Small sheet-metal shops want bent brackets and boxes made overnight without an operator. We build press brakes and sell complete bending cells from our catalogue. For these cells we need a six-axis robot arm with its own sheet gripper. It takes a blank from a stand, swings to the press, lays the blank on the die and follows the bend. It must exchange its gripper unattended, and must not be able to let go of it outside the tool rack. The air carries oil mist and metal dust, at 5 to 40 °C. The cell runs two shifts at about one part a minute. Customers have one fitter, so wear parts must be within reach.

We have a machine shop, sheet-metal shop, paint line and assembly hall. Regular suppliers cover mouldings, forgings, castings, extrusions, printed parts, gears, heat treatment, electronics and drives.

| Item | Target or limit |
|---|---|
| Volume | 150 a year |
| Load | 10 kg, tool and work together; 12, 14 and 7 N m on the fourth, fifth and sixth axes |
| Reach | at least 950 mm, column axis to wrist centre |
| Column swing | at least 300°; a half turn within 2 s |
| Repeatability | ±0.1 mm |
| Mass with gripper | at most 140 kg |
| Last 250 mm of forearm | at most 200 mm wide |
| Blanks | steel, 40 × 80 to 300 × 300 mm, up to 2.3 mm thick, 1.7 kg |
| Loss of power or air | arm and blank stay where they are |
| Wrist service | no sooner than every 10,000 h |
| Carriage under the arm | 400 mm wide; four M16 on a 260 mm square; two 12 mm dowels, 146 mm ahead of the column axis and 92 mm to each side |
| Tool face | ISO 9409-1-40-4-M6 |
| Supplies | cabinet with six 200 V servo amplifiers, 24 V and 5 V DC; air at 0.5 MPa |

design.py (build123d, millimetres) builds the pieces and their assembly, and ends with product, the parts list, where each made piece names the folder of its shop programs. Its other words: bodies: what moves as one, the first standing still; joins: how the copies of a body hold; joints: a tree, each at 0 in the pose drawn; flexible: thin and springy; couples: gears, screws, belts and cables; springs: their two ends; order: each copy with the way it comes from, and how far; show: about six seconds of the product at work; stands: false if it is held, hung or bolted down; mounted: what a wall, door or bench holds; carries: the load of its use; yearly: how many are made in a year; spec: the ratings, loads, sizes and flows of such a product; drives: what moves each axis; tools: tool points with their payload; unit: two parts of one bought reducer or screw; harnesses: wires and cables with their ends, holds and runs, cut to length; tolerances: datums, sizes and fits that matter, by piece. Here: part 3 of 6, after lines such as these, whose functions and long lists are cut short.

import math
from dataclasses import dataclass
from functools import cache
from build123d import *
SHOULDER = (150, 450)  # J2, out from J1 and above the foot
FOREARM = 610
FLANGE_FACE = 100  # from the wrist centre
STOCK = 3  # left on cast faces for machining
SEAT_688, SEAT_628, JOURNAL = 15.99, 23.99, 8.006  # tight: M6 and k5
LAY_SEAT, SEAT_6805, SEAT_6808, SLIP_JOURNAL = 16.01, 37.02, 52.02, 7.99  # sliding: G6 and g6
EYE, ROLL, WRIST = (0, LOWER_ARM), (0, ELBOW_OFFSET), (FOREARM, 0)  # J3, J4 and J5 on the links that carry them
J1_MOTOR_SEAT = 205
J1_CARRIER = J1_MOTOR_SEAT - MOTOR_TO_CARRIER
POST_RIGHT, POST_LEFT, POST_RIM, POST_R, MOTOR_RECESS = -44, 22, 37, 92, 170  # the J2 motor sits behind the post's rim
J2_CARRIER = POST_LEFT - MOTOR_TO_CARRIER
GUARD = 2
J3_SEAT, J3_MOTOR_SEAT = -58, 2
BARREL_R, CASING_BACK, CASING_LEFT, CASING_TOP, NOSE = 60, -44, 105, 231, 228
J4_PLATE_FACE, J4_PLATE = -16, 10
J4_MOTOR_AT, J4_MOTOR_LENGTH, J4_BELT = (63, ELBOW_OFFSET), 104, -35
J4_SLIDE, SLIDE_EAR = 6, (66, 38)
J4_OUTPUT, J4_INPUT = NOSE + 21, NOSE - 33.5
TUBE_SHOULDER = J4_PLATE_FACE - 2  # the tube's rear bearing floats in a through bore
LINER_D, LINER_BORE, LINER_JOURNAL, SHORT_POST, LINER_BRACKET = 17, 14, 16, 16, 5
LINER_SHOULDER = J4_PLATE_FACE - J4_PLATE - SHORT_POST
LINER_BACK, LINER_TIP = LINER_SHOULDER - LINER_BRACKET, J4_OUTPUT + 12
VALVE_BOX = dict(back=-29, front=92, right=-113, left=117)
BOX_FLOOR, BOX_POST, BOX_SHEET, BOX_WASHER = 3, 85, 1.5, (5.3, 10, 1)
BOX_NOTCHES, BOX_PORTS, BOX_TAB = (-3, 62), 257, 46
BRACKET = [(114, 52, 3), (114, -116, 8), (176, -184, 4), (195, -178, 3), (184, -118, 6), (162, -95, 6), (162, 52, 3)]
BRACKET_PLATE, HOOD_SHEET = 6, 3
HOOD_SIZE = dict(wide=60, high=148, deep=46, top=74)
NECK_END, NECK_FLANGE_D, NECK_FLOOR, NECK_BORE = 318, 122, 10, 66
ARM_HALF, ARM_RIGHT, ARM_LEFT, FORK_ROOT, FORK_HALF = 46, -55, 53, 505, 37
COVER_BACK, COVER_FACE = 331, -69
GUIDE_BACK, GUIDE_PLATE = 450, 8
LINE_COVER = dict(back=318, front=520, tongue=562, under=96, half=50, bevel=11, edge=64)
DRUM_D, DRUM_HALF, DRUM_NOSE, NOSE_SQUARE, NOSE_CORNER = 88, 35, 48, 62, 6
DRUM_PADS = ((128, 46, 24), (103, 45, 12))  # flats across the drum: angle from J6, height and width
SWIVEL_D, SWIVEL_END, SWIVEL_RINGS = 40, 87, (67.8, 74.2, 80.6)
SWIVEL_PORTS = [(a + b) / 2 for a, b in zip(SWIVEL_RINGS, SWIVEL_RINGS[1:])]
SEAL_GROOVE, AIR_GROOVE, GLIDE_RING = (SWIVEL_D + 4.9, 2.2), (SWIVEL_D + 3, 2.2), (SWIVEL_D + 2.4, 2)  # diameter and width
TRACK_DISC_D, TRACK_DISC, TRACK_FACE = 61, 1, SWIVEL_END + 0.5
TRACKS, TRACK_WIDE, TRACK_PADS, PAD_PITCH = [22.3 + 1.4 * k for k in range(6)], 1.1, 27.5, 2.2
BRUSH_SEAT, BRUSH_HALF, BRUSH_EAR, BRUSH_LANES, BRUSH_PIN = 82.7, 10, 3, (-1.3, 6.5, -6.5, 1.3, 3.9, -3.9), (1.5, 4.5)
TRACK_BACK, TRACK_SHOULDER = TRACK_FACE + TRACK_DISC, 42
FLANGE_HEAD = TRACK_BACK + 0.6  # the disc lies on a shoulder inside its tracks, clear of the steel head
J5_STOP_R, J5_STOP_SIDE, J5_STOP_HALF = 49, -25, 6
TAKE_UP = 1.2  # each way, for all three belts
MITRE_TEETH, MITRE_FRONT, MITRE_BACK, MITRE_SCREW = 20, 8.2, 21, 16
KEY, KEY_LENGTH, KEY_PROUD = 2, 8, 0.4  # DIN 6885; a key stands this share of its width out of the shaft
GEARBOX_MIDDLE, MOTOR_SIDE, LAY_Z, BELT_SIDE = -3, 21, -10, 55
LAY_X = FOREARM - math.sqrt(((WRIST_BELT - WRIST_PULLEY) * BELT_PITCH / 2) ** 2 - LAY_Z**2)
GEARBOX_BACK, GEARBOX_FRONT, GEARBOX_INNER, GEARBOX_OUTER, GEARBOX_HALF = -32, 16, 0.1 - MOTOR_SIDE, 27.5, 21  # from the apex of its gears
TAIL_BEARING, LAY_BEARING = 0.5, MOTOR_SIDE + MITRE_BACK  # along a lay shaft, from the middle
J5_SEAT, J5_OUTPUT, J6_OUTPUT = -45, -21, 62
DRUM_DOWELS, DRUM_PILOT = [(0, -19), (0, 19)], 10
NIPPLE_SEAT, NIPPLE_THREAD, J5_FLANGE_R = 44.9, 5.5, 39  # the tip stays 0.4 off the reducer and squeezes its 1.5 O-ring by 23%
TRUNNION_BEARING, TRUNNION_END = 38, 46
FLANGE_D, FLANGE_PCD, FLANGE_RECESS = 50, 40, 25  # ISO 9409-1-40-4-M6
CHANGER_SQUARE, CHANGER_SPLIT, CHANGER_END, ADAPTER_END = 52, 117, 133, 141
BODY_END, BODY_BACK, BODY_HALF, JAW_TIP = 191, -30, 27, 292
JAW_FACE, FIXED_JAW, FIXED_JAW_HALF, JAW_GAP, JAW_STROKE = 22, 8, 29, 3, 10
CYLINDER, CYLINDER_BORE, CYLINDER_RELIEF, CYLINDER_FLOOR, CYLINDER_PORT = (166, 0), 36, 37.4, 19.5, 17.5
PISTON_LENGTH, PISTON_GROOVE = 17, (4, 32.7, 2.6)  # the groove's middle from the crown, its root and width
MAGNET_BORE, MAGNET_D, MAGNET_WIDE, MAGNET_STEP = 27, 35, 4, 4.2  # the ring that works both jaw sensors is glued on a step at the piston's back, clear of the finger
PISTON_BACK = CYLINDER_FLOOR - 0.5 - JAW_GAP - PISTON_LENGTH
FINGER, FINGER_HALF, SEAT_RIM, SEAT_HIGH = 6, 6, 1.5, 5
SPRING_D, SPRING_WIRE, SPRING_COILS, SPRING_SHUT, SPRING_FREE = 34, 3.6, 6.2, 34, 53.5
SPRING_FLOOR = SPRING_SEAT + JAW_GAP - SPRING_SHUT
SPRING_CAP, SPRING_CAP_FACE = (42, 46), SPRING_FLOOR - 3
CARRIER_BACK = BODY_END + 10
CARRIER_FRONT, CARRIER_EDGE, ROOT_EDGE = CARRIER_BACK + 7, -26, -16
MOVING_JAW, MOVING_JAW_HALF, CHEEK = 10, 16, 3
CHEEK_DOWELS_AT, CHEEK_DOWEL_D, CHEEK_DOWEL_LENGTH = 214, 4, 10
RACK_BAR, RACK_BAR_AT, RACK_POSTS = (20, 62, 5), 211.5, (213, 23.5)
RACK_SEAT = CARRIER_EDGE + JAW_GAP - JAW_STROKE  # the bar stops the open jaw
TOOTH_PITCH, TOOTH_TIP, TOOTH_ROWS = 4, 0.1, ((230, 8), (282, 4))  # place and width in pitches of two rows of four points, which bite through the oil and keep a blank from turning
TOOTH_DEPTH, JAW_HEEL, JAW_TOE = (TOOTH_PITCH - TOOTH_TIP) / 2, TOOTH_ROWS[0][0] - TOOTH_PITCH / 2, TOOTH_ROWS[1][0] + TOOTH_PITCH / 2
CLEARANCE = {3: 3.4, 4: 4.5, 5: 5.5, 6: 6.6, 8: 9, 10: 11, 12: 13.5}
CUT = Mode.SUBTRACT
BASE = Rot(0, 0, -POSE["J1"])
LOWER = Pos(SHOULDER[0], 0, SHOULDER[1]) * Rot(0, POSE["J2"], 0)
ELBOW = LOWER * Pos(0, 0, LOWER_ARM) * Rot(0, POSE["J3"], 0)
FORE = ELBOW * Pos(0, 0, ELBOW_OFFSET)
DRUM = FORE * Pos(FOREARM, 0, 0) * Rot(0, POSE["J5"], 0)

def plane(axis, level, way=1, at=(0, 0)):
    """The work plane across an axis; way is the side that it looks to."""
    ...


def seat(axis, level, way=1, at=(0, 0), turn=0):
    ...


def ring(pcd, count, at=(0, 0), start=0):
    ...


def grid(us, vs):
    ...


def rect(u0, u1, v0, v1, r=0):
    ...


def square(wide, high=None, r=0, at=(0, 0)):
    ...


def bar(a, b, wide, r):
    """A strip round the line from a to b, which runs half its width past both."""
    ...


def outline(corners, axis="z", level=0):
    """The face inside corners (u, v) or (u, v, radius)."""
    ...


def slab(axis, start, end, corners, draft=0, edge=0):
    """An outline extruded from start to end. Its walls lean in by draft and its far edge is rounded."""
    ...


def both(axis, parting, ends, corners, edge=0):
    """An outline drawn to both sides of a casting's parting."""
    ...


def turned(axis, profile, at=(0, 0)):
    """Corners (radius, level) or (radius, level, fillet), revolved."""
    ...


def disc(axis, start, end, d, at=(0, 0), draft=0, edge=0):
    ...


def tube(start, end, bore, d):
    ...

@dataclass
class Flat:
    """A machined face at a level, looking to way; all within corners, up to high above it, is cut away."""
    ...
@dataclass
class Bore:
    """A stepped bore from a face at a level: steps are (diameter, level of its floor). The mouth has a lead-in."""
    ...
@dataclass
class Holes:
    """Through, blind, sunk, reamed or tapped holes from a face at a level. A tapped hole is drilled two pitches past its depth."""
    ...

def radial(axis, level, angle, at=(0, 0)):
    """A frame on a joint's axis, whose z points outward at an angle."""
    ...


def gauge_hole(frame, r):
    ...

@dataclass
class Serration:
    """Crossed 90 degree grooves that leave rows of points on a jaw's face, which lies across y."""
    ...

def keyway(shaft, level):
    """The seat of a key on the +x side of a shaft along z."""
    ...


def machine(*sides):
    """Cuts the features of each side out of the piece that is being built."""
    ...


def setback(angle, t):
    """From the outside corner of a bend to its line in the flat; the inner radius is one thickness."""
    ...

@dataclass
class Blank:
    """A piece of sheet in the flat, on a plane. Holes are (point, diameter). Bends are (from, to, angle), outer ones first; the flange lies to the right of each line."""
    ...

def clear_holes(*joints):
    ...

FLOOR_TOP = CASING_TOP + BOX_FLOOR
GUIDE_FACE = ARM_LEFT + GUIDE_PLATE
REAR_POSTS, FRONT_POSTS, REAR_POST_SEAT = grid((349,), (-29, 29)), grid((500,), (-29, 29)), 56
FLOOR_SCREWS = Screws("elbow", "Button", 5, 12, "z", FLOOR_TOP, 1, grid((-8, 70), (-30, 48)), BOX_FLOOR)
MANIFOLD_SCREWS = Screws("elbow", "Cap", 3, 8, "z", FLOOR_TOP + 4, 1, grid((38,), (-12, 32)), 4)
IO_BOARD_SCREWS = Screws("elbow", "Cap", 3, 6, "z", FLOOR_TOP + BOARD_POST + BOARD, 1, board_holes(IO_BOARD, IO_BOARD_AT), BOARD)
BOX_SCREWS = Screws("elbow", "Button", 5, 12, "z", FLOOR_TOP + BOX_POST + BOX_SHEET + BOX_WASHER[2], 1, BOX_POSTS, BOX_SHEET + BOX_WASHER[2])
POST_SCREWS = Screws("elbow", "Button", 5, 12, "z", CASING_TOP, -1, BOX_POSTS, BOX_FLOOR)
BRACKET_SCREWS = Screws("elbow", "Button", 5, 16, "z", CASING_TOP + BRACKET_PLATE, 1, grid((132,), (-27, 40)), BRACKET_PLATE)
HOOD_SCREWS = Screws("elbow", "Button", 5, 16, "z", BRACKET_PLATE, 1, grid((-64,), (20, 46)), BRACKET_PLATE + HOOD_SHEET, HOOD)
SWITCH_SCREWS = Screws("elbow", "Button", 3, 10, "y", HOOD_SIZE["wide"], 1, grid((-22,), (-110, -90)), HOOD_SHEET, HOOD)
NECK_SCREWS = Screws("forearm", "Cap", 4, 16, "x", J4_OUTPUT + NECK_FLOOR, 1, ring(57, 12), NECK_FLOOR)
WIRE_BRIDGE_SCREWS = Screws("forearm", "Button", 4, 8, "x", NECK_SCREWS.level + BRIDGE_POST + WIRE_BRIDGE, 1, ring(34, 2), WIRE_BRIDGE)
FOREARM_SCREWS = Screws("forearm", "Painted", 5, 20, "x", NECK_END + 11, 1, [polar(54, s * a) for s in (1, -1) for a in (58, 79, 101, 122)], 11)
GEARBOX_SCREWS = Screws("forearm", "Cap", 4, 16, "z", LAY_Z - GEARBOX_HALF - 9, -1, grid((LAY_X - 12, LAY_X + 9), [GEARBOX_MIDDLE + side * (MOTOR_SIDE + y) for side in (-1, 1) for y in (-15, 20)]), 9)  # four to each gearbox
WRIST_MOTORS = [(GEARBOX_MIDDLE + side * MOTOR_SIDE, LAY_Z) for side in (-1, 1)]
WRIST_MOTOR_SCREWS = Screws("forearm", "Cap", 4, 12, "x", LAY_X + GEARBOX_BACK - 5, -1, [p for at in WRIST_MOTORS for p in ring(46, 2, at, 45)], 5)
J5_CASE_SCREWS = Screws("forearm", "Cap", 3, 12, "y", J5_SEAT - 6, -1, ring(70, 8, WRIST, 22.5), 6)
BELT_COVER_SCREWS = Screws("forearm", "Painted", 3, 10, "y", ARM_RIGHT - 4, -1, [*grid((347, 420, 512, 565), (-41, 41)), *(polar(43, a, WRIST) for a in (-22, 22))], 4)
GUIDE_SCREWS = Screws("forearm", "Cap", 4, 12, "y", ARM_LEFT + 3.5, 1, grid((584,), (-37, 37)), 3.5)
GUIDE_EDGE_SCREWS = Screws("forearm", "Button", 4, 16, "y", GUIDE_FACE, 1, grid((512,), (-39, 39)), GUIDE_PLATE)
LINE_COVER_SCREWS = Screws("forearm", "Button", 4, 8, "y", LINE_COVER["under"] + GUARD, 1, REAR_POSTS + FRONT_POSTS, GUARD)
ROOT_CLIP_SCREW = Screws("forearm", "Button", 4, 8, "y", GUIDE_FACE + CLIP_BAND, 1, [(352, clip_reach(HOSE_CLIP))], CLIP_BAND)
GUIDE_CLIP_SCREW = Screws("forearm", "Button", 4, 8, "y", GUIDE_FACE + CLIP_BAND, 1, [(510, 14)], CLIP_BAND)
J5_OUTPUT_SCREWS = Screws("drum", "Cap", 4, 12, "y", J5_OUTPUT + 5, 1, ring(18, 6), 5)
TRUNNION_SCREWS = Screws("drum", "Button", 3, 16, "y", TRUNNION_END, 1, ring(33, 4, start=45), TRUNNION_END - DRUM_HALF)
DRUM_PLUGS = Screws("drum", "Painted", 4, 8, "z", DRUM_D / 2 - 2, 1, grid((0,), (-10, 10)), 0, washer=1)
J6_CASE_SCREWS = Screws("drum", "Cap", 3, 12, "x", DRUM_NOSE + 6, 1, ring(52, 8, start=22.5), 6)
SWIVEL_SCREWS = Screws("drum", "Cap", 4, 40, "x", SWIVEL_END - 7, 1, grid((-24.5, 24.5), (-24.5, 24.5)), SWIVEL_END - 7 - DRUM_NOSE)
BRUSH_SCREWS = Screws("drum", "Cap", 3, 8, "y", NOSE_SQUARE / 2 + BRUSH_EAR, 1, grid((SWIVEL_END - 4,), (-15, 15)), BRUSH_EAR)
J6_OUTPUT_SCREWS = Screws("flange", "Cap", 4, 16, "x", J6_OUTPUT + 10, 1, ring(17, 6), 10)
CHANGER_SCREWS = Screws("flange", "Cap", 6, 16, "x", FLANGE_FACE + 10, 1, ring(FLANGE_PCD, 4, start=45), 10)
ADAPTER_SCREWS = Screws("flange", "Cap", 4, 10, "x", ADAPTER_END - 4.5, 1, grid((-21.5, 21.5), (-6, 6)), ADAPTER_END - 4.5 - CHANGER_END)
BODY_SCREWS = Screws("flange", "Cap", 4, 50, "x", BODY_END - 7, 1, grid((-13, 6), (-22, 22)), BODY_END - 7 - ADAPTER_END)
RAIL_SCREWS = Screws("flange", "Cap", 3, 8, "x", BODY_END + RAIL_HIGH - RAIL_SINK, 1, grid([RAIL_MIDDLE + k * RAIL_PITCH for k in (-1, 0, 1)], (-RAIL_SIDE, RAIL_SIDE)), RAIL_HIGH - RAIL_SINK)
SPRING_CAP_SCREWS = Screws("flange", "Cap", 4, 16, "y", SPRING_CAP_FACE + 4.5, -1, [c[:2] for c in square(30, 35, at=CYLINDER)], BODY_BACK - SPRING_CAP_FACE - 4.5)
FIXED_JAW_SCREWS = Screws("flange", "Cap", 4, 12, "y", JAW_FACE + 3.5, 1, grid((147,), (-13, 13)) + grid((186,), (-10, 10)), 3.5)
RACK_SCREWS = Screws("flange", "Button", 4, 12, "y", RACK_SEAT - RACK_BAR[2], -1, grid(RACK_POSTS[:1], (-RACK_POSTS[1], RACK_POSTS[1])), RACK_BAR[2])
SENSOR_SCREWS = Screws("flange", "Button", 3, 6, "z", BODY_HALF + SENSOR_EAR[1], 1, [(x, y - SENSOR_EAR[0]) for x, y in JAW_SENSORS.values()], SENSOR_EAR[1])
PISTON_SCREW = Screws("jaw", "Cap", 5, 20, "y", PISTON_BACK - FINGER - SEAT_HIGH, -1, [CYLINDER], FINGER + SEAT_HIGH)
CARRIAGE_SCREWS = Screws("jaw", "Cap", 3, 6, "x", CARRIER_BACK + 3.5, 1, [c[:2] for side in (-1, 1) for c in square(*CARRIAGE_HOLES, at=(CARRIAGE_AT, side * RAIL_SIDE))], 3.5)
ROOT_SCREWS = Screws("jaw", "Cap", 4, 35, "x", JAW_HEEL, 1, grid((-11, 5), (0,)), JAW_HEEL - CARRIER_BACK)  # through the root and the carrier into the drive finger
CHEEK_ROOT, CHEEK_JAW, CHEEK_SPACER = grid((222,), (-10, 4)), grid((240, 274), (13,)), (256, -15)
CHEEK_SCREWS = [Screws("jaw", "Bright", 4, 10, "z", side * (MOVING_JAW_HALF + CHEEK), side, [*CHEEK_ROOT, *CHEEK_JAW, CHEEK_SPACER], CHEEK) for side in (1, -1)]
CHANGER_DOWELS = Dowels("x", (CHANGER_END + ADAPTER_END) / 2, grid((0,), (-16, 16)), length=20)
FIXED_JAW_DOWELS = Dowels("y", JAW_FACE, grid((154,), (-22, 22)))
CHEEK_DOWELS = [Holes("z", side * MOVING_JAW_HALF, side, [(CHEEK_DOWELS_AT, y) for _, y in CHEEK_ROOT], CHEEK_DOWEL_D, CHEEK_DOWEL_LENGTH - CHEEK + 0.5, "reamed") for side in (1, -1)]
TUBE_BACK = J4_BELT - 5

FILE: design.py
DRIVE_TUBE_OUTSIDE = [(12, TUBE_BACK), (12.49, TUBE_BACK + 0.5), (12.49, TUBE_SHOULDER - 7.5), (12.505, TUBE_SHOULDER - 7), (12.505, TUBE_SHOULDER), (14, TUBE_SHOULDER), (14, J4_INPUT - 6), (23, J4_INPUT - 6), (23, J4_INPUT + 2)]
DRIVE_TUBE_INSIDE = [(10.5, TUBE_BACK), (10, TUBE_BACK + 0.9), (10, J4_INPUT), (21, J4_INPUT), (21, J4_INPUT + 1.5), (21.5, J4_INPUT + 2)]
DRIVE_TUBE_KEYWAYS = [keyway(25, J4_BELT + 2)]
DRIVE_TUBE_HOLES = [Holes("z", J4_INPUT, 1, ring(35.5, 6), CLEARANCE[3], 6)]
LINER_OUTSIDE = [(LINER_JOURNAL / 2 - 0.3, LINER_BACK), (LINER_JOURNAL / 2 + 0.02, LINER_BACK + 0.8), (LINER_JOURNAL / 2 + 0.02, LINER_SHOULDER), (LINER_D / 2, LINER_SHOULDER),  # pressed into its bracket up to the shoulder
                 (LINER_D / 2, J4_OUTPUT - 3), (LINER_JOURNAL / 2 - 0.03, J4_OUTPUT - 3), (LINER_JOURNAL / 2 - 0.03, LINER_TIP - 2), (LINER_JOURNAL / 2 - 0.7, LINER_TIP)]  # runs and floats in the neck's bush
NECK_BUSH_D = 18
NECK_OUTSIDE = [(45, J4_OUTPUT - 2), (46, J4_OUTPUT - 1), (46, 258), (41, 296), (44, 303), (52, 306), (NECK_FLANGE_D / 2 - 1, 306), (NECK_FLANGE_D / 2, 307), (NECK_FLANGE_D / 2, NECK_END - 0.5), (NECK_FLANGE_D / 2 - 0.5, NECK_END)]
NECK_INSIDE = [(38.5, J4_OUTPUT - 2), (38, J4_OUTPUT - 1.5), (38, J4_OUTPUT), (NECK_BUSH_D / 2 + 0.5, J4_OUTPUT), (NECK_BUSH_D / 2, J4_OUTPUT + 0.5), (NECK_BUSH_D / 2, J4_OUTPUT + NECK_FLOOR), (NECK_BORE / 2 - 0.6, J4_OUTPUT + NECK_FLOOR), (NECK_BORE / 2 - 0.6, NECK_END - 4.3), (NECK_BORE / 2, NECK_END - 4.3), (NECK_BORE / 2, NECK_END - 0.5), (NECK_BORE / 2 + 0.5, NECK_END)]
NECK_HOLES = [Holes("z", J4_OUTPUT, -1, NECK_SCREWS.points, CLEARANCE[4], NECK_FLOOR), Holes("z", NECK_END, 1, FOREARM_SCREWS.points, 5, 14, "tapped"), Holes("z", J4_OUTPUT, -1, WIRE_BRIDGE_SCREWS.points, 4, NECK_FLOOR + 2, "tapped")]
LAY_SHAFT_OUTSIDE = [(3.5, TAIL_BEARING), (SLIP_JOURNAL / 2, TAIL_BEARING + 0.5), (SLIP_JOURNAL / 2, TAIL_BEARING + 8), (5, TAIL_BEARING + 8), (5, MOTOR_SIDE + MITRE_FRONT),  # the collar holds the gear against its bearing
                     (JOURNAL / 2, MOTOR_SIDE + MITRE_FRONT), (JOURNAL / 2, LAY_BEARING + 5), (SLIP_JOURNAL / 2, LAY_BEARING + 5.5), (SLIP_JOURNAL / 2, BELT_SIDE + 4.5), (3.5, BELT_SIDE + 5)]
LAY_SHAFT_KEYWAYS = [keyway(8, z) for z in (MOTOR_SIDE + MITRE_SCREW, BELT_SIDE - 1)]
LEFT_BELT, RIGHT_BELT = GEARBOX_MIDDLE + BELT_SIDE, GEARBOX_MIDDLE - BELT_SIDE
PULLEY_NOSE = LEFT_BELT - TRUNNION_END
CROSS_SHAFT_OUTSIDE = [(5, MITRE_FRONT - 1.5), (5, MITRE_FRONT), (SLIP_JOURNAL / 2, MITRE_FRONT), (SLIP_JOURNAL / 2, LEFT_BELT + 4.5), (3.5, LEFT_BELT + 5)]
CROSS_SHAFT_KEYWAYS = [keyway(8, z) for z in (MITRE_SCREW, LEFT_BELT - 1)]
TRUNNION_OUTSIDE = [(12.5, MITRE_BACK), (12.99, MITRE_BACK + 0.5), (12.99, DRUM_HALF), (19.5, DRUM_HALF), (20.005, DRUM_HALF + 0.5), (20.005, TRUNNION_END - 1), (21.5, TRUNNION_END - 1), (21.5, TRUNNION_END)]
TRUNNION_INSIDE = [(8.4, MITRE_BACK), (SEAT_688 / 2, MITRE_BACK + 0.4), (SEAT_688 / 2, MITRE_BACK + 5), (7, MITRE_BACK + 5), (7, TRUNNION_END - 5), (SEAT_688 / 2, TRUNNION_END - 5), (SEAT_688 / 2, TRUNNION_END - 0.4), (8.4, TRUNNION_END)]
TRUNNION_HOLES = [Holes("z", TRUNNION_END, 1, TRUNNION_SCREWS.points, CLEARANCE[3], TRUNNION_SCREWS.grip)]
FLANGE_OUTSIDE = [(SWIVEL_D / 2 - 0.8, J6_OUTPUT - 2), (SWIVEL_D / 2, J6_OUTPUT + 0.3), (SWIVEL_D / 2, TRACK_BACK), (TRACK_SHOULDER / 2, TRACK_BACK), (TRACK_SHOULDER / 2, FLANGE_HEAD),
                  (FLANGE_D / 2 - 0.3, FLANGE_HEAD), (FLANGE_D / 2, FLANGE_HEAD + 0.3), (FLANGE_D / 2, FLANGE_FACE - 0.5), (FLANGE_D / 2 - 0.5, FLANGE_FACE)]
FLANGE_INSIDE = [(18.3, J6_OUTPUT - 2), (18, J6_OUTPUT - 1.7), (18, J6_OUTPUT), (4, J6_OUTPUT), (4, J6_OUTPUT + 10), (FLANGE_RECESS / 2, J6_OUTPUT + 10), (FLANGE_RECESS / 2, FLANGE_FACE - 0.5), (FLANGE_RECESS / 2 + 0.5, FLANGE_FACE)]
FLANGE_DOWEL, FLANGE_PORT, PORT_SEAL_DEPTH = (0, FLANGE_PCD / 2), 16.5, 0.75
FLANGE_HOLES = [Holes("z", FLANGE_FACE, 1, CHANGER_SCREWS.points, 6, 7.5, "tapped"), Holes("z", FLANGE_FACE, 1, [FLANGE_DOWEL], 6, 6, "reamed"), Holes("z", J6_OUTPUT, -1, J6_OUTPUT_SCREWS.points, CLEARANCE[4], 10),
                *(h for z, s in zip(SWIVEL_PORTS, (1, -1)) for h in (Holes("z", FLANGE_FACE, 1, [(s * FLANGE_PORT, 0)], 2.5, FLANGE_FACE - z + 2, "blind"), Holes("x", s * SWIVEL_D / 2, s, [(0, z)], 1.5, 4, "blind", countersink=2.1)))]
FLANGE_SEAL_SEATS = [Holes("z", FLANGE_FACE, 1, ring(2 * FLANGE_PORT, 2), 5.2, PORT_SEAL_DEPTH, "sunk")]


def make_drive_tube():
    with BuildPart() as shaft:
        revolve(outline(DRIVE_TUBE_OUTSIDE + DRIVE_TUBE_INSIDE[::-1], "y"), Axis.Z)
        machine(DRIVE_TUBE_KEYWAYS, DRIVE_TUBE_HOLES)
    return shaft.part


def make_cable_liner():
    with BuildPart() as liner:
        revolve(outline([(LINER_BORE / 2, LINER_BACK), *LINER_OUTSIDE, (LINER_BORE / 2, LINER_TIP)], "y"), Axis.Z)
    return liner.part


def make_neck():
    with BuildPart() as neck:
        revolve(outline(NECK_OUTSIDE + NECK_INSIDE[::-1], "y"), Axis.Z)
        machine(NECK_HOLES)
    return neck.part


def make_lay_shaft():
    with BuildPart() as shaft:
        revolve(outline([(0, LAY_SHAFT_OUTSIDE[0][1]), *LAY_SHAFT_OUTSIDE, (0, LAY_SHAFT_OUTSIDE[-1][1])], "y"), Axis.Z)
        machine(LAY_SHAFT_KEYWAYS)
    return shaft.part


def make_cross_shaft():
    with BuildPart() as shaft:
        revolve(outline([(0, CROSS_SHAFT_OUTSIDE[0][1]), *CROSS_SHAFT_OUTSIDE, (0, CROSS_SHAFT_OUTSIDE[-1][1])], "y"), Axis.Z)
        machine(CROSS_SHAFT_KEYWAYS)
    return shaft.part


def make_trunnion():
    with BuildPart() as trunnion:
        revolve(outline(TRUNNION_OUTSIDE + TRUNNION_INSIDE[::-1], "y"), Axis.Z)
        machine(TRUNNION_HOLES)
    return trunnion.part


def make_tool_flange():
    with BuildPart() as flange:
        revolve(outline(FLANGE_OUTSIDE + FLANGE_INSIDE[::-1], "y"), Axis.Z)
        machine(FLANGE_HOLES, FLANGE_SEAL_SEATS)
    return flange.part


BOX_FLOOR_HOLES = [POST_SCREWS.clear_from_seat(), MANIFOLD_SCREWS.tapped(), Holes("z", FLOOR_TOP, 1, IO_BOARD_SCREWS.points, 3, BOX_FLOOR + 1, "tapped")]
BRACKET_BLANK = Blank(plane("z", CASING_TOP), BRACKET_PLATE, BRACKET, clear_holes(BRACKET_SCREWS) + [(tuple((ELBOW.inverse() * p).position)[:2], CLEARANCE[HOOD_SCREWS.d]) for p in HOOD_SCREWS.places])


def box_floor_blank(back, front, right, left):
    """Its right edge is turned up to carry the cable gland and the air union."""
    s, (x0, x1, y0, y1) = setback(90, BOX_FLOOR), (back + 3, front - 3, right + 3, left - 3)
    holes = [((x, y0 + 2 * s - BOX_PORTS + CASING_TOP), d) for x, d in zip(BOX_NOTCHES, (16.3, 12.3))]
    return Blank(plane("z", CASING_TOP), BOX_FLOOR, rect(x0, x1, y0 + 2 * s - BOX_TAB, y1, 3), clear_holes(FLOOR_SCREWS) + holes, [rect(40, 82, -84, -74, 5)], [((x0, y0 + s), (x1, y0 + s), 90)])


def valve_box_blank(back, front, right, left):
    """The top with four walls folded down; notches pass the lines and the silencers."""
    s, gap = setback(90, BOX_SHEET), 2 * BOX_SHEET + 0.2
    x0, x1, y0, y1, wall = back + s, front - s, right + s, left - s, BOX_POST + BOX_SHEET - s
    u0, u1, v0, v1 = back + gap, front - gap, right + gap, left - gap
    notch = lambda at, wide, edge, deep: [(at - wide / 2, edge), (at - wide / 2, edge + deep, min(abs(wide) / 2, 17)), (at + wide / 2, edge + deep, min(abs(wide) / 2, 17)), (at + wide / 2, edge)]
    corners = [(u0, v0), (u0, y0 - wall), *(c for x in BOX_NOTCHES for c in notch(x, 32, y0 - wall, 42)), (u1, y0 - wall),
               (u1, v0), (x1 + wall, v0), (x1 + wall, v1),
               (u1, v1), (u1, y1 + wall), *notch(16, -30, y1 + wall, -26), (u0, y1 + wall),
               (u0, v1), (x0 - wall, v1), *((c[1], c[0], *c[2:]) for c in notch(10, -52, x0 - wall, 24)), (x0 - wall, v0)]
    bends = [((u0, y0), (u1, y0), -90), ((u1, y1), (u0, y1), -90), ((x1, v0), (x1, v1), -90), ((x0, v1), (x0, v0), -90)]
    return Blank(plane("z", FLOOR_TOP + BOX_POST), BOX_SHEET, corners, clear_holes(BOX_SCREWS), bends=bends)


def hood_blank(wide, high, deep, top):
    """The front, with both sides and the top folded back."""
    s, gap = setback(90, HOOD_SHEET), 2 * HOOD_SHEET + 0.2
    side, roof = deep - s, top - 2 * s
    corners = [(s - side, -high, 3), (wide - s + side, -high, 3), (wide - s + side, -gap), (wide - gap, -gap), (wide - gap, roof, 3), (gap, roof, 3), (gap, -gap), (s - side, -gap)]
    holes = [((wide - 2 * s - x, z), CLEARANCE[SWITCH_SCREWS.d]) for x, z in SWITCH_SCREWS.points] + [((y, -x - 2 * s), CLEARANCE[HOOD_SCREWS.d]) for x, y in HOOD_SCREWS.points]
    return Blank(plane("x", -HOOD_SHEET), HOOD_SHEET, corners, holes, bends=[((s, -gap), (s, -high), -90), ((wide - s, -high), (wide - s, -gap), -90), ((wide - gap, -s), (gap, -s), -90)])


def make_box_floor():
    with BuildPart() as floor:
        add(box_floor_blank(**VALVE_BOX).folded())
        machine(BOX_FLOOR_HOLES)
    return floor.part


def make_valve_box():
    with BuildPart() as box:
        add(valve_box_blank(**VALVE_BOX).folded())
    return box.part


def make_hood_bracket():
    with BuildPart() as bracket:
        add(BRACKET_BLANK.folded())
    return bracket.part


def make_hood():
    with BuildPart() as hood:
        add(hood_blank(**HOOD_SIZE).folded())
    return hood.part


# ---------------------------------------------------------------- forearm

def cheek(back, half=ARM_HALF, corner=0):
    """The side outline from back round the wrist."""
    return [(back, -half, corner), (FOREARM + half, -half, half), (FOREARM + half, half, half), (back, half, corner)]


BELT_WAY = bar((LAY_X, LAY_Z), WRIST, 30, 15)
J5_PORTS = [radial("y", J5_SEAT - 3, angle, WRIST) for angle in (0, -90)]  # grease goes in at the tip and out underneath, through the reducer's flange
GEARBOX_SEAT = Flat("y", GEARBOX_MIDDLE + MOTOR_SIDE + GEARBOX_OUTER + 0.2, -1, rect(430, 497, LAY_Z - GEARBOX_HALF, 18, 10.5), 101)
JACK_HOLES = Holes("x", FORK_ROOT, 1, [(y, z - 10) for y, z in WRIST_MOTORS], 5, 9, "tapped")  # a screw pushes each gearbox back to tension its belt
FOREARM_RIGHT = [
    Flat("y", ARM_RIGHT, -1, rect(COVER_BACK - 1, FOREARM + 60, -60, 60, 11), 8),
    Flat("y", ARM_RIGHT + 3, -1, BELT_WAY, 3), GEARBOX_SEAT,
    Bore("y", ARM_RIGHT, -1, WRIST, [(79, J5_SEAT), (62, -FORK_HALF + 2)]),
    J5_CASE_SCREWS.tapped(9), BELT_COVER_SCREWS.tapped(), Holes("y", ARM_RIGHT, -1, [p for p in BELT_COVER_SCREWS.points if FORK_ROOT < p[0] < FOREARM], 2.5, 19)]
FOREARM_UNDER = [*GEARBOX_SCREWS.slots(TAKE_UP, 6.5), Holes("z", -NIPPLE_SEAT - STOCK, -1, [(FOREARM, J5_SEAT - 3)], 9, STOCK, "sunk")]
FOREARM_AHEAD = [Holes("x", FOREARM + NIPPLE_SEAT + STOCK, 1, [(J5_SEAT - 3, 0)], 9, STOCK, "sunk")]  # both grease fittings seat on spot faces, taken from the J5 bore
FOREARM_LEFT = [
    Flat("y", GUIDE_FACE, 1, rect(334, 372, -18, 30, 11), STOCK),
    Flat("y", ARM_LEFT, 1, rect(GUIDE_BACK - 1, FOREARM + 60, -60, 60, 11), 8),
    Flat("y", TRUNNION_END - 1, 1, BELT_WAY, 8),
    Bore("y", ARM_LEFT, 1, WRIST, [(SEAT_6808, FORK_HALF - 2)]),  # the bearing floats in it; it is bored in line with the reducer's seat
    Flat("y", TRUNNION_END - 1, 1, square(24, r=5.5, at=(LAY_X - 8, LAY_Z)), 8),  # way to the J6 gearbox's plugs
    GUIDE_SCREWS.tapped(), GUIDE_EDGE_SCREWS.tapped(), ROOT_CLIP_SCREW.tapped(),
    Holes("y", REAR_POST_SEAT + 5, 1, REAR_POSTS, 11, 5, "sunk"), Holes("y", REAR_POST_SEAT, 1, REAR_POSTS, 4, 10, "tapped"), Holes("y", ARM_LEFT, 1, FRONT_POSTS, 4, 10, "tapped")]
FOREARM_BEHIND = [
    Flat("x", NECK_END, -1, square(132, r=66)),
    Bore("x", NECK_END, -1, (0, 0), [(NECK_BORE, NECK_END + 4)]),  # centring ring
    FOREARM_SCREWS.clear_from_seat()]
FOREARM_JIG = [*(Holes("z", ARM_HALF, 1, [(0, 0)], 6, 9, "tapped", port) for port in J5_PORTS), JACK_HOLES,
               gauge_hole(radial("x", NECK_END + 5, 90), NECK_FLANGE_D / 2), gauge_hole(radial("y", 45, 0, WRIST), ARM_HALF)]

@cache
def forearm_body():
    flange, left = FOREARM_SCREWS.level, ARM_LEFT + STOCK
    with BuildPart() as fork:
        add(slab("y", ARM_RIGHT - STOCK, left + 2, cheek(GUIDE_BACK)))
        add(slab("x", NECK_END, FOREARM + 60, [(left - 1, -50), (left + 0.3, 0), (left - 1, 50), (70, 50), (70, -50)]), mode=CUT)  # draft
    with BuildPart() as body:
        add(both("z", 0, (-ARM_HALF, ARM_HALF), rect(flange - 20, GUIDE_BACK + 14, -80, 60, 9), 7))
        split(bisect_by=plane("y", ARM_RIGHT - STOCK))
        split(bisect_by=plane("x", flange - 4))
        add(fork.solid())
        for side in (1, -1):  # troughs for the flange screws, each ending in a deeper recess
            for y in (-28, 28):
                add(slab("z", side * (ARM_HALF + 1), side * 40, rect(flange - 20, 424, y - 13, y + 13, 5), 20, 2), mode=CUT)
                add(slab("z", side * (ARM_HALF + 1), 30 if side > 0 else -37, rect(412, 454, y - 15, y + 15, 8), 15, 2), mode=CUT)
            add(slab("z", side * (ARM_HALF + 1), 0, rect(FORK_ROOT - 1, FOREARM + 80, -FORK_HALF - 0.5, FORK_HALF + 0.5, 7), 1.1), mode=CUT)
        add([lug for y0, y1 in ((-40, -9), (9, 40)) for lug in both("z", 0, (-7, 7), rect(FORK_ROOT - 4, FORK_ROOT + 7, y0, y1, 3), 1.5)])
        add(both("z", 0, (-J5_STOP_HALF, J5_STOP_HALF), rect(FORK_ROOT + 2, FOREARM - J5_STOP_R, -41, J5_STOP_SIDE, 2), 1.5))  # web along the right cheek; its tip stops the drum's nose both ways
        add(disc("x", NECK_END - STOCK, flange, NECK_FLANGE_D, edge=2))
        add(both("z", 0, (-10, 22), rect(342, 362, 50, GUIDE_FACE + 2, 3)))  # seat of the hose clip
    return body.solid()


@cache
def forearm_room():
    with BuildPart() as room:
        add(slab("y", ARM_RIGHT - 8, 43, rect(342, 498, -33, 33, 4), edge=2))
        add(disc("x", NECK_END - 8, 350, 60))
        add(slab("z", -36, LAY_Z - GEARBOX_HALF + 1.5, rect(443, 490, -50, 46, 3)), mode=CUT)  # seat of the gearboxes
        add(slab("y", -50, 46, [(402, 36), (411, 25, 4), (455, 25, 4), (464, 36)]), mode=CUT)  # under the recesses
    return room.solid()


def make_forearm():
    with BuildPart() as arm:
        add(forearm_body())
        add(forearm_room(), mode=CUT)
        machine(FOREARM_RIGHT, FOREARM_LEFT, FOREARM_UNDER, FOREARM_AHEAD, FOREARM_BEHIND, FOREARM_JIG)
    return arm.part


RING_OUTSIDE = [(NECK_BORE / 2 - 0.5, NECK_END - 4), (NECK_BORE / 2 - 0.02, NECK_END - 3.5), (NECK_BORE / 2 - 0.02, NECK_END), (NECK_BORE / 2 + 0.04, NECK_END + 0.5), (NECK_BORE / 2 + 0.04, NECK_END + 4)]
RING_INSIDE = [(30, NECK_END - 4), (29, NECK_END - 3), (29, NECK_END + 4)]


def make_centring_ring():
    with BuildPart() as centring:
        revolve(outline(RING_OUTSIDE + RING_INSIDE[::-1], "y"), Axis.Z)
    return centring.part


BELT_COVER_INSIDE = [Flat("y", ARM_RIGHT, 1, rect(COVER_BACK - 4, FOREARM + 50, -50, 50)), BELT_COVER_SCREWS.clear_from_seat()]
BELT_COVER_OUTSIDE = [Flat("y", BELT_COVER_SCREWS.level, -1, bar((x, z), (x + max(x - FOREARM, 0) / 6, z + z / 6), 7, 3.5), 11) for x, z in BELT_COVER_SCREWS.points]  # notches for the heads


def belt_cover_body():
    return slab("y", ARM_RIGHT + 2, COVER_FACE, cheek(COVER_BACK, corner=11), 3, 9)


def belt_cover_room():
    return slab("y", ARM_RIGHT + 3, COVER_FACE + 4, cheek(COVER_BACK + 9, 35, 6), 5, 3)


def make_belt_cover():
    with BuildPart() as cover:
        add(belt_cover_body())
        add(belt_cover_room(), mode=CUT)
        machine(BELT_COVER_INSIDE, BELT_COVER_OUTSIDE)
    return cover.part


GUIDE_OUTLINE, GUIDE_BEVEL = cheek(GUIDE_BACK, corner=3), 2.5
GUIDE_OUTSIDE = [GUIDE_SCREWS.sunk(4.5), GUIDE_SCREWS.clear(), GUIDE_EDGE_SCREWS.clear(), Holes("y", GUIDE_FACE, 1, FRONT_POSTS, CLEARANCE[4], GUIDE_PLATE), GUIDE_CLIP_SCREW.tapped(GUIDE_PLATE + 2)]
GUIDE_INSIDE = [Flat("y", GUIDE_FACE - 2.5, -1, BELT_WAY, GUIDE_PLATE - 2.5)]


def make_guide_plate():
    with BuildPart() as plate:
        add(slab("y", ARM_LEFT, GUIDE_FACE, GUIDE_OUTLINE))
        chamfer(plate.faces().sort_by(Axis.Y)[-1].edges(), GUIDE_BEVEL)
        machine(GUIDE_OUTSIDE, GUIDE_INSIDE)
    return plate.part


def line_cover_blank(back, front, tongue, under, half, bevel, edge):
    """A channel with bevelled shoulders, and a round tongue over the hose sleeve."""
    s = setback(45, GUARD)
    first = half - bevel - s
    second = first + bevel * math.sqrt(2) - 2 * s
    rim = second + under + GUARD - bevel - edge - s
    corners = [(back, -rim, 2), (front, -rim, 2), (front, -first + 4, 2), (tongue, -first + 4, 34), (tongue, first - 4, 34), (front, first - 4, 2), (front, rim, 2), (back, rim, 2)]
    bends = [((back, -second), (front, -second), -45), ((front, second), (back, second), -45), ((back, -first), (front, -first), -45), ((front, first), (back, first), -45)]
    return Blank(plane("y", under), GUARD, corners, clear_holes(LINE_COVER_SCREWS), bends=bends)


def make_line_cover():
    with BuildPart() as cover:
        add(line_cover_blank(**LINE_COVER).folded())
    return cover.part


# One gearbox each for J5 and J6, drawn about the apex of its gears with y toward the belt. Two sealed bearings and the motor, set on liquid gasket, shut its grease room
GEARBOX_OUTLINE = [(GEARBOX_BACK, -GEARBOX_HALF, 0.5), (GEARBOX_FRONT, -GEARBOX_HALF, 4), (GEARBOX_FRONT, GEARBOX_HALF, 4), (GEARBOX_BACK, GEARBOX_HALF, 0.5)]
GEARBOX_INSIDE = [Bore("y", GEARBOX_INNER, -1, (0, 0), [(SEAT_628, 13), (21, MITRE_BACK)], 0.3), Bore("y", MITRE_BACK, -1, (0, 0), [(LAY_SEAT, MITRE_BACK + 5)])]
GEARBOX_PLUGS = Holes("y", GEARBOX_OUTER, 1, grid((-15,), (-7, 7)), 5, 7, "tapped")  # grease in under the motor's gear, and out over it
GEARBOX_OUTSIDE = [Holes("y", GEARBOX_OUTER, 1, [(0, 0)], 14, 2), GEARBOX_PLUGS, Holes("y", GEARBOX_OUTER, 1, GEARBOX_PLUGS.points, 4.2, 22, "blind")]
GEARBOX_BEHIND = [Bore("x", GEARBOX_BACK, -1, (0, 0), [(30, GEARBOX_BACK + 3), (23, -5)]), Holes("x", GEARBOX_BACK, -1, ring(46, 2, start=45), 4, WRIST_MOTOR_SCREWS.tapped().depth, "tapped")]
GEARBOX_FEET = [Holes("z", way * GEARBOX_HALF, way, [(x - LAY_X, y - WRIST_MOTORS[1][0]) for x, y in GEARBOX_SCREWS.points if y > GEARBOX_MIDDLE], 4, 8.2, "tapped") for way in (1, -1)]  # it stands on either face


def make_wrist_gearbox():
    with BuildPart() as box:
        add(slab("y", GEARBOX_INNER, GEARBOX_OUTER, GEARBOX_OUTLINE))
        machine(GEARBOX_INSIDE, GEARBOX_OUTSIDE, GEARBOX_BEHIND, GEARBOX_FEET)
    return box.part


# ---------------------------------------------------------------- wrist and gripper

DRUM_RIGHT = [Flat("y", -DRUM_HALF, -1, square(96, r=48)), Bore("y", -DRUM_HALF, -1, (0, 0), [(63, J5_OUTPUT - 2), (51, J5_OUTPUT)]), Bore("y", J5_OUTPUT, -1, (0, 0), [(DRUM_PILOT, J5_OUTPUT + 1)]), J5_OUTPUT_SCREWS.clear_from_seat(), Holes("y", J5_OUTPUT, -1, DRUM_DOWELS, 4, 6, "reamed")]
DRUM_LEFT = [Flat("y", DRUM_HALF, 1, square(96, r=48)), Bore("y", DRUM_HALF, 1, (0, 0), [(26, J5_OUTPUT_SCREWS.level)]), TRUNNION_SCREWS.tapped(),
             Holes("y", J5_OUTPUT_SCREWS.level, 1, [(0, 0)], DRUM_PILOT, 10, "reamed")]  # centres the reducer's output, in line with the trunnion's seat
DRUM_FRONT = [Flat("x", DRUM_NOSE, 1, square(72)), Bore("x", DRUM_NOSE, 1, (0, 0), [(45, 33), (31, 20), (24, 0)]), J6_CASE_SCREWS.tapped(), SWIVEL_SCREWS.tapped()]
DRUM_JIG = [Holes("z", DRUM_PADS[0][1], 1, grid((-10, 10), (0,)), 4, 7, "tapped", radial("y", 0, DRUM_PADS[0][0]))]  # for the mastering gauge
DRUM_ABOVE = [DRUM_PLUGS.sunk(3), DRUM_PLUGS.tapped(), Holes("z", DRUM_PLUGS.level, 1, DRUM_PLUGS.points, 3.3, 31, "blind")]  # grease in and out


@cache
def wrist_drum_body():
    with BuildPart() as body:
        add([disc("y", 0, side * (DRUM_HALF + 2), DRUM_D, draft=1.1) for side in (1, -1)])
        add(both("y", 0, (-NOSE_SQUARE / 2, NOSE_SQUARE / 2), rect(0, DRUM_NOSE + STOCK, -NOSE_SQUARE / 2, NOSE_SQUARE / 2, 3), 2))
        fillet(body.edges(Select.NEW), 4)
        add([Rot(0, -angle, 0) * pad for angle, high, wide in DRUM_PADS for pad in both("y", 0, (3 - DRUM_HALF, DRUM_HALF - 3), rect(30, high, -wide / 2, wide / 2, 1.5))])
        add(disc("z", 4 - DRUM_D / 2, -DRUM_D / 2 - 5, 10, draft=5, edge=1.5))
        add(disc("y", -DRUM_HALF - 3, J5_OUTPUT - 4, 58, draft=3, edge=3), mode=CUT)
    return body.solid()


def wrist_drum_room():
    with BuildPart() as room:
        add([turned("x", [(0, -10), (10, -10, 9), (10, 24), (13, 24), (13, 36), (20, 36), (20, DRUM_NOSE + 8), (0, DRUM_NOSE + 8)]), disc("y", -12, DRUM_HALF + 8, 22)])
    return room.solid()


def make_wrist_drum():
    with BuildPart() as drum:
        add(wrist_drum_body())
        add(wrist_drum_room(), mode=CUT)
        machine(DRUM_RIGHT, DRUM_LEFT, DRUM_FRONT, DRUM_ABOVE, DRUM_JIG)
    return drum.part


SWIVEL_OUTLINE = square(NOSE_SQUARE, r=NOSE_CORNER)
SWIVEL_BEHIND = [Bore("x", DRUM_NOSE, -1, (0, 0), [(58, DRUM_NOSE + 11), (SWIVEL_D + 0.1, SWIVEL_END + 1)])]
SWIVEL_FRONT = [Flat("x", BRUSH_SEAT, 1, rect(12, NOSE_SQUARE / 2 + 6, -BRUSH_HALF, BRUSH_HALF, 4.5), SWIVEL_END - BRUSH_SEAT + 1), Bore("x", SWIVEL_END, 1, (0, 0), [(SWIVEL_D + 0.1, SWIVEL_END - 1.2)]), SWIVEL_SCREWS.sunk(7), SWIVEL_SCREWS.clear()]
SWIVEL_GROOVES = [(x, *SEAL_GROOVE) for x in SWIVEL_RINGS] + [(x, *AIR_GROOVE) for x in SWIVEL_PORTS]  # the seals stand still and glide on the steel flange; the ports end in grooves between them
SWIVEL_INLETS = grid(SWIVEL_PORTS, (0,))
SWIVEL_JIG = [Holes("y", NOSE_SQUARE / 2, 1, SWIVEL_INLETS, 3, 4, "tapped"), Holes("y", NOSE_SQUARE / 2, 1, SWIVEL_INLETS, 2, 11, "blind"), BRUSH_SCREWS.tapped(),
              Holes("z", NOSE_SQUARE / 2, 1, grid((64, 74), (-16, 16)), 4, 6, "tapped"), gauge_hole(radial("x", SWIVEL_END - 5, -90), NOSE_SQUARE / 2)]  # the J6 gauge reaches from here to the flange's dowel


def make_swivel_block():
    with BuildPart() as block:
        add(slab("x", DRUM_NOSE, SWIVEL_END, SWIVEL_OUTLINE))
        add([disc("x", x - wide / 2, x + wide / 2, d) for x, d, wide in SWIVEL_GROOVES], mode=CUT)
        machine(SWIVEL_BEHIND, SWIVEL_FRONT, SWIVEL_JIG)
    return block.part


def make_track_disc():
    with BuildPart() as board:
        with BuildSketch():
            Circle(TRACK_DISC_D / 2)
            Circle(SWIVEL_D / 2 + 0.1, mode=CUT)
        extrude(amount=TRACK_DISC)
    return board.part


BRUSH_PINS = [(math.sqrt(r * r - z * z), z) for r, z in zip(TRACKS, BRUSH_LANES)]
BRUSH_SEATS = [Holes("x", SWIVEL_END - 0.5, 1, BRUSH_PINS, BRUSH_PIN[0], 3.2)]


def make_brush_block():
    """Each pin's lead leaves in a lane of its own, through the channel behind."""
    side, front = NOSE_SQUARE / 2, SWIVEL_END - 0.5
    with BuildPart() as block:
        add([slab("x", BRUSH_SEAT + 0.1, front, rect(SWIVEL_D / 2 + 0.3, side + 1, 0.2 - BRUSH_HALF, BRUSH_HALF - 0.2, 1)), slab("y", side, side + BRUSH_EAR, rect(front - 7, front, -19, 19, 2))])
        add(slab("x", front - 8, BRUSH_SEAT + 1.7, rect(SWIVEL_D / 2, side + BRUSH_EAR + 1, 2 - BRUSH_HALF, BRUSH_HALF - 2)), mode=CUT)
        machine(BRUSH_SEATS, [BRUSH_SCREWS.clear()])
    return block.part


ADAPTER_OUTLINE = square(56, r=5)
ADAPTER_FRONT = [ADAPTER_SCREWS.sunk(4.5), ADAPTER_SCREWS.clear(), BODY_SCREWS.tapped(ADAPTER_END - CHANGER_END + 1.5), CHANGER_DOWELS.holes(1, ADAPTER_END, ADAPTER_END - CHANGER_END + 1)]
BODY_OUTLINE = rect(ADAPTER_END, BODY_END, -BODY_HALF, BODY_HALF, 2)
SLOT_END = PISTON_BACK + JAW_GAP + 0.5
CYLINDER_LEAD = Bore("y", SLOT_END + 0.3, -1, CYLINDER, [(CYLINDER_BORE, CYLINDER_FLOOR)], 0.4)
BODY_RIGHT = [Bore("y", BODY_BACK, -1, CYLINDER, [(CYLINDER_RELIEF, CYLINDER_LEAD.level)]), CYLINDER_LEAD, SPRING_CAP_SCREWS.tapped()]  # the seal passes the finger's slot in the wider part
BODY_LEFT = [*FIXED_JAW_DOWELS.seats(1, JAW_FACE), FIXED_JAW_SCREWS.tapped()]
BODY_FRONT = [Flat("x", CYLINDER[0] + 14, 1, rect(PISTON_BACK - FINGER - JAW_STROKE, SLOT_END, -FINGER_HALF - 2.7, FINGER_HALF + 2.7, 2.6), 16),  # slot of the drive finger, which also vents the spring's room
              BODY_SCREWS.sunk(BODY_END - BODY_SCREWS.level), BODY_SCREWS.clear(), RAIL_SCREWS.tapped()]
BODY_BEHIND = CHANGER_DOWELS.seats(-1, ADAPTER_END)
BODY_PORT = (CYLINDER[0], CYLINDER_PORT)
BODY_JIG = [Holes("z", -BODY_HALF, -1, [BODY_PORT], 5, 5, "tapped"), Holes("z", -BODY_HALF, -1, [BODY_PORT], 2, 11, "blind"), SENSOR_SCREWS.tapped()]
SPRING_CAP_OUTLINE = square(*SPRING_CAP, 5.5, CYLINDER)
SPRING_CAP_INSIDE, SPRING_CAP_OUTSIDE = [Bore("y", BODY_BACK, 1, CYLINDER, [(SPRING_D + 1, SPRING_FLOOR)]), SPRING_CAP_SCREWS.clear_from_seat()], [SPRING_CAP_SCREWS.sunk(4.5)]
PISTON_R = CYLINDER_BORE / 2 - 0.1
MAGNET_SEAT = MAGNET_BORE / 2 - 0.05
PISTON_STEP = [(MAGNET_SEAT - 0.5, 0), (MAGNET_SEAT, 0.5), (MAGNET_SEAT, MAGNET_STEP), (PISTON_R - 0.5, MAGNET_STEP), (PISTON_R, MAGNET_STEP + 0.5)]
PISTON_CROWN = [(PISTON_R, PISTON_LENGTH - 2), (PISTON_R - 1, PISTON_LENGTH)]  # the cone lets the air in behind the crown
PISTON_THREAD = Holes("z", 0, -1, [(0, 0)], PISTON_SCREW.d, PISTON_SCREW.tapped().depth, "tapped")
SEAT_OUTSIDE = [(SPRING_D / 2, 0), (SPRING_D / 2, SEAT_RIM), (13, SEAT_RIM), (13, SEAT_HIGH - 0.5), (12.5, SEAT_HIGH)]
FINGER_BLANK = Blank(plane("z", -FINGER_HALF), 2 * FINGER_HALF, [
    (CYLINDER[0] - 8, PISTON_BACK - FINGER, 1), (BODY_END + 1, PISTON_BACK - FINGER, 1), (BODY_END + 1, ROOT_EDGE + 1, 1), (CARRIER_BACK, ROOT_EDGE + 1, 0.5),
    (CARRIER_BACK, 9, 0.5), (BODY_END + 1, 9, 1), (BODY_END + 1, PISTON_BACK, 1), (CYLINDER[0] - 8, PISTON_BACK, 1)])
FINGER_JIG = [ROOT_SCREWS.tapped(CARRIER_BACK - BODY_END + 1), Holes("y", PISTON_BACK, 1, [CYLINDER], CLEARANCE[PISTON_SCREW.d], FINGER + 2)]
CARRIER_OUTLINE = rect(CARRIER_EDGE, 12, -28.5, 28.5, 2)
CARRIER_HOLES = [CARRIAGE_SCREWS.sunk(CARRIER_FRONT - CARRIAGE_SCREWS.level), CARRIAGE_SCREWS.clear(), Holes("x", CARRIER_FRONT, 1, ROOT_SCREWS.points, CLEARANCE[4], CARRIER_FRONT - CARRIER_BACK)]
ROOT_OUTLINE = rect(ROOT_EDGE, 10, -MOVING_JAW_HALF, MOVING_JAW_HALF, 1)
ROOT_HOLES = [Holes("x", JAW_HEEL, 1, ROOT_SCREWS.points, CLEARANCE[4], JAW_HEEL - CARRIER_FRONT)]
ROOT_JIG, MOVING_JAW_JIG = [[Holes("z", side * MOVING_JAW_HALF, side, points, 4, 8.5, "tapped") for side in (1, -1)] for points in (CHEEK_ROOT, CHEEK_JAW)]
CHEEK_BLANK = Blank(plane("z", 0), CHEEK, [(CARRIER_FRONT + 1, ROOT_EDGE + 0.5, 1), (227, ROOT_EDGE + 0.5, 2), (232, -23, 4), (270, -23, 10), (JAW_TOE + 2, 4, 6), (JAW_TOE + 2, 18, 2), (230, 18, 3), (224, 10, 3), (CARRIER_FRONT + 1, 10, 1)],
                    clear_holes(CHEEK_SCREWS[0]) + [((243, -3), 12), ((267, -1), 10)])
CHEEK_JIG = [Holes("z", CHEEK, 1, CHEEK_DOWELS[0].points, CHEEK_DOWEL_D, CHEEK + 1, "reamed")]
MOVING_JAW_OUTLINE = rect(JAW_HEEL, JAW_TOE, -MOVING_JAW_HALF, MOVING_JAW_HALF, 0.5)
FIXED_JAW_OUTLINE = [(ADAPTER_END + 1, -FIXED_JAW_HALF, 3), (224, -FIXED_JAW_HALF, 10), (JAW_TIP, -9, 4), (JAW_TIP, 9, 4), (224, FIXED_JAW_HALF, 10), (ADAPTER_END + 1, FIXED_JAW_HALF, 3)]
FIXED_JAW_OUTSIDE = [FIXED_JAW_SCREWS.sunk(4.5), FIXED_JAW_SCREWS.clear(), FIXED_JAW_DOWELS.holes(1, JAW_FACE + FIXED_JAW, FIXED_JAW + 1), Holes("y", JAW_FACE + FIXED_JAW, 1, RACK_SCREWS.points, 4, FIXED_JAW + 1.5, "tapped")]
FIXED_TEETH, MOVING_TEETH = Serration(JAW_FACE, -1), Serration(JAW_FACE - JAW_GAP, 1)
FIXED_JAW_LANDS = [Flat("y", JAW_FACE + 0.5, -1, square(11, 72, 5.2, (x + side * (TOOTH_PITCH / 2 + 5.5), 0)), 1) for (x, _), side in zip(TOOTH_ROWS, (-1, 1))]  # set back, so that only the points touch the blank
FIXED_JAW_FACE, MOVING_JAW_FACE = [*FIXED_TEETH.reliefs(FIXED_JAW_HALF), *FIXED_JAW_LANDS, FIXED_TEETH], [*MOVING_TEETH.reliefs(MOVING_JAW_HALF), MOVING_TEETH]
STOP_BAR = Blank(plane("y", RACK_SEAT, -1), RACK_BAR[2], square(*RACK_BAR[:2], 2, (RACK_BAR_AT, 0)), clear_holes(RACK_SCREWS))


def make_gripper_adapter():
    with BuildPart() as plate:
        add(slab("x", CHANGER_END, ADAPTER_END, ADAPTER_OUTLINE))
        machine(ADAPTER_FRONT)
    return plate.part


def make_gripper_body():
    with BuildPart() as body:
        add(slab("y", BODY_BACK, JAW_FACE, BODY_OUTLINE))
        machine(BODY_RIGHT, BODY_LEFT, BODY_FRONT, BODY_BEHIND, BODY_JIG)
    return body.part


def make_spring_cap():
    with BuildPart() as cap:
        add(slab("y", BODY_BACK, SPRING_CAP_FACE, SPRING_CAP_OUTLINE))
        machine(SPRING_CAP_INSIDE, SPRING_CAP_OUTSIDE)
    return cap.part


def make_piston():
    middle, root, wide = PISTON_GROOVE
    with BuildPart() as piston:
        revolve(outline([(0, 0), *PISTON_STEP, *PISTON_CROWN, (0, PISTON_LENGTH)], "y"), Axis.Z)
        add(tube(PISTON_LENGTH - middle - wide / 2, PISTON_LENGTH - middle + wide / 2, root, CYLINDER_BORE), mode=CUT)
        machine([PISTON_THREAD])
    return piston.part


def make_spring_seat():
    bore = CLEARANCE[PISTON_SCREW.d] / 2
    with BuildPart() as washer:
        revolve(outline([(bore, 0), *SEAT_OUTSIDE, (bore, SEAT_HIGH)], "y"), Axis.Z)
    return washer.part


def make_drive_finger():
    with BuildPart() as finger:
        add(FINGER_BLANK.folded())
        machine(FINGER_JIG)
    return finger.part


def make_jaw_carrier():
    with BuildPart() as carrier:
        add(slab("x", CARRIER_BACK, CARRIER_FRONT, CARRIER_OUTLINE))
        machine(CARRIER_HOLES)
    return carrier.part


def make_jaw_root():
    with BuildPart() as root:
        add(slab("x", CARRIER_FRONT, JAW_HEEL, ROOT_OUTLINE))
        machine(ROOT_HOLES, ROOT_JIG, CHEEK_DOWELS)
    return root.part


def make_jaw_cheek():
    with BuildPart() as plate:
        add(CHEEK_BLANK.folded())
        machine(CHEEK_JIG)
    return plate.part


def make_fixed_jaw():
    with BuildPart() as jaw:
        add(slab("y", JAW_FACE, JAW_FACE + FIXED_JAW, FIXED_JAW_OUTLINE))
        machine(FIXED_JAW_OUTSIDE, FIXED_JAW_FACE)
    return jaw.part


def make_moving_jaw():
    with BuildPart() as jaw:
        add(slab("y", MOVING_TEETH.level - MOVING_JAW, MOVING_TEETH.level, MOVING_JAW_OUTLINE))
        machine(MOVING_JAW_FACE, MOVING_JAW_JIG)
    return jaw.part


def make_rack_bar():
    with BuildPart() as hanger:  # the gripper hangs by this in the fork of its rack
        add(STOP_BAR.folded())
    return hanger.part


# ---------------------------------------------------------------- where the bought units and the turned pieces sit

J1_CASE_PLACE, J1_CARRIER_PLACE = BASE * seat("z", J1_CARRIER, -1, turn=180), seat("z", J1_CARRIER, -1)
J2_CASE_PLACE, J2_CARRIER_PLACE = LOWER * seat("y", J2_CARRIER, -1), seat("y", J2_CARRIER, -1, SHOULDER)
J3_CASE_PLACE, J3_OUTPUT_PLACE = ELBOW * seat("y", J3_SEAT, -1), LOWER * seat("y", J3_SEAT, -1, EYE)

J1_MOTOR, J2_MOTOR, J3_MOTOR = seat("z", J1_MOTOR_SEAT), seat("y", POST_LEFT, 1, SHOULDER), ELBOW * seat("y", J3_MOTOR_SEAT, 1, turn=-90)
ALONG_J4, ALONG_J6, ALONG_J5 = FORE * seat("x", 0), DRUM * seat("x", 0), DRUM * seat("y", 0)
J4_UNIT, J5_UNIT, J6_UNIT = ALONG_J4 * Pos(0, 0, NOSE), FORE * seat("y", J5_SEAT, 1, WRIST), ALONG_J6 * Pos(0, 0, DRUM_NOSE)
J5_OUTPUT_PLACE = ALONG_J5 * Pos(0, 0, J5_SEAT)
J4_MOTOR = ELBOW * seat("x", J4_PLATE_FACE + J4_SLIDE, 1, J4_MOTOR_AT)
WRIST_MOTOR_PLACES = [FORE * seat("x", LAY_X + GEARBOX_BACK, -1, at, -90) for at in WRIST_MOTORS]
LAY_SHAFTS = [FORE * seat("y", GEARBOX_MIDDLE, way, (LAY_X, LAY_Z), 90) for way in (-1, 1)]
OVER = Rot(180, 0, 0)
GEARBOXES = [FORE * Pos(LAY_X, *at) * Rot(turn, 0, 0) for at, turn in zip(WRIST_MOTORS, (180, 0))]
JACK_SCREWS = [FORE * seat("x", LAY_X + GEARBOX_FRONT + 16, 1, at) for at in JACK_HOLES.points]
CROSS_SHAFT = ALONG_J5
MITRE_GEARS = [*(p * Pos(0, 0, GEARBOX_BACK) * OVER for p in WRIST_MOTOR_PLACES), *(p * Pos(0, 0, MOTOR_SIDE) * OVER for p in LAY_SHAFTS), CROSS_SHAFT * OVER, ALONG_J6 * OVER]
LAY_PULLEYS = [p * Pos(0, 0, BELT_SIDE) for p in LAY_SHAFTS]
WRIST_PULLEYS = [J5_UNIT * Pos(0, 0, RIGHT_BELT - J5_SEAT) * OVER, CROSS_SHAFT * Pos(0, 0, LEFT_BELT)]
TUBE_PULLEY, MOTOR_PULLEY = ALONG_J4 * Pos(0, 0, J4_BELT) * OVER, J4_MOTOR * Pos(0, 0, J4_BELT - J4_PLATE_FACE - J4_SLIDE) * OVER
SET_SCREWS = [p * Pos(shaft / 2 + key * KEY_PROUD + 3, 0, z) * Rot(0, 90, 0)  # each bears on its hub's key
              for places, shaft, key, z in ((MITRE_GEARS, 8, KEY, -MITRE_SCREW), (LAY_PULLEYS + WRIST_PULLEYS, 8, KEY, 0), ([TUBE_PULLEY], 25, KEY, 0), ([MOTOR_PULLEY], 14, 5, 0)) for p in places]
KEYS = [p * seat("x", way.level, 1, (0, way.corners[0][1] + KEY_LENGTH / 2), 90) for p, ways in (*((p, LAY_SHAFT_KEYWAYS) for p in LAY_SHAFTS), (CROSS_SHAFT, CROSS_SHAFT_KEYWAYS), (ALONG_J4, DRIVE_TUBE_KEYWAYS)) for way in ways]
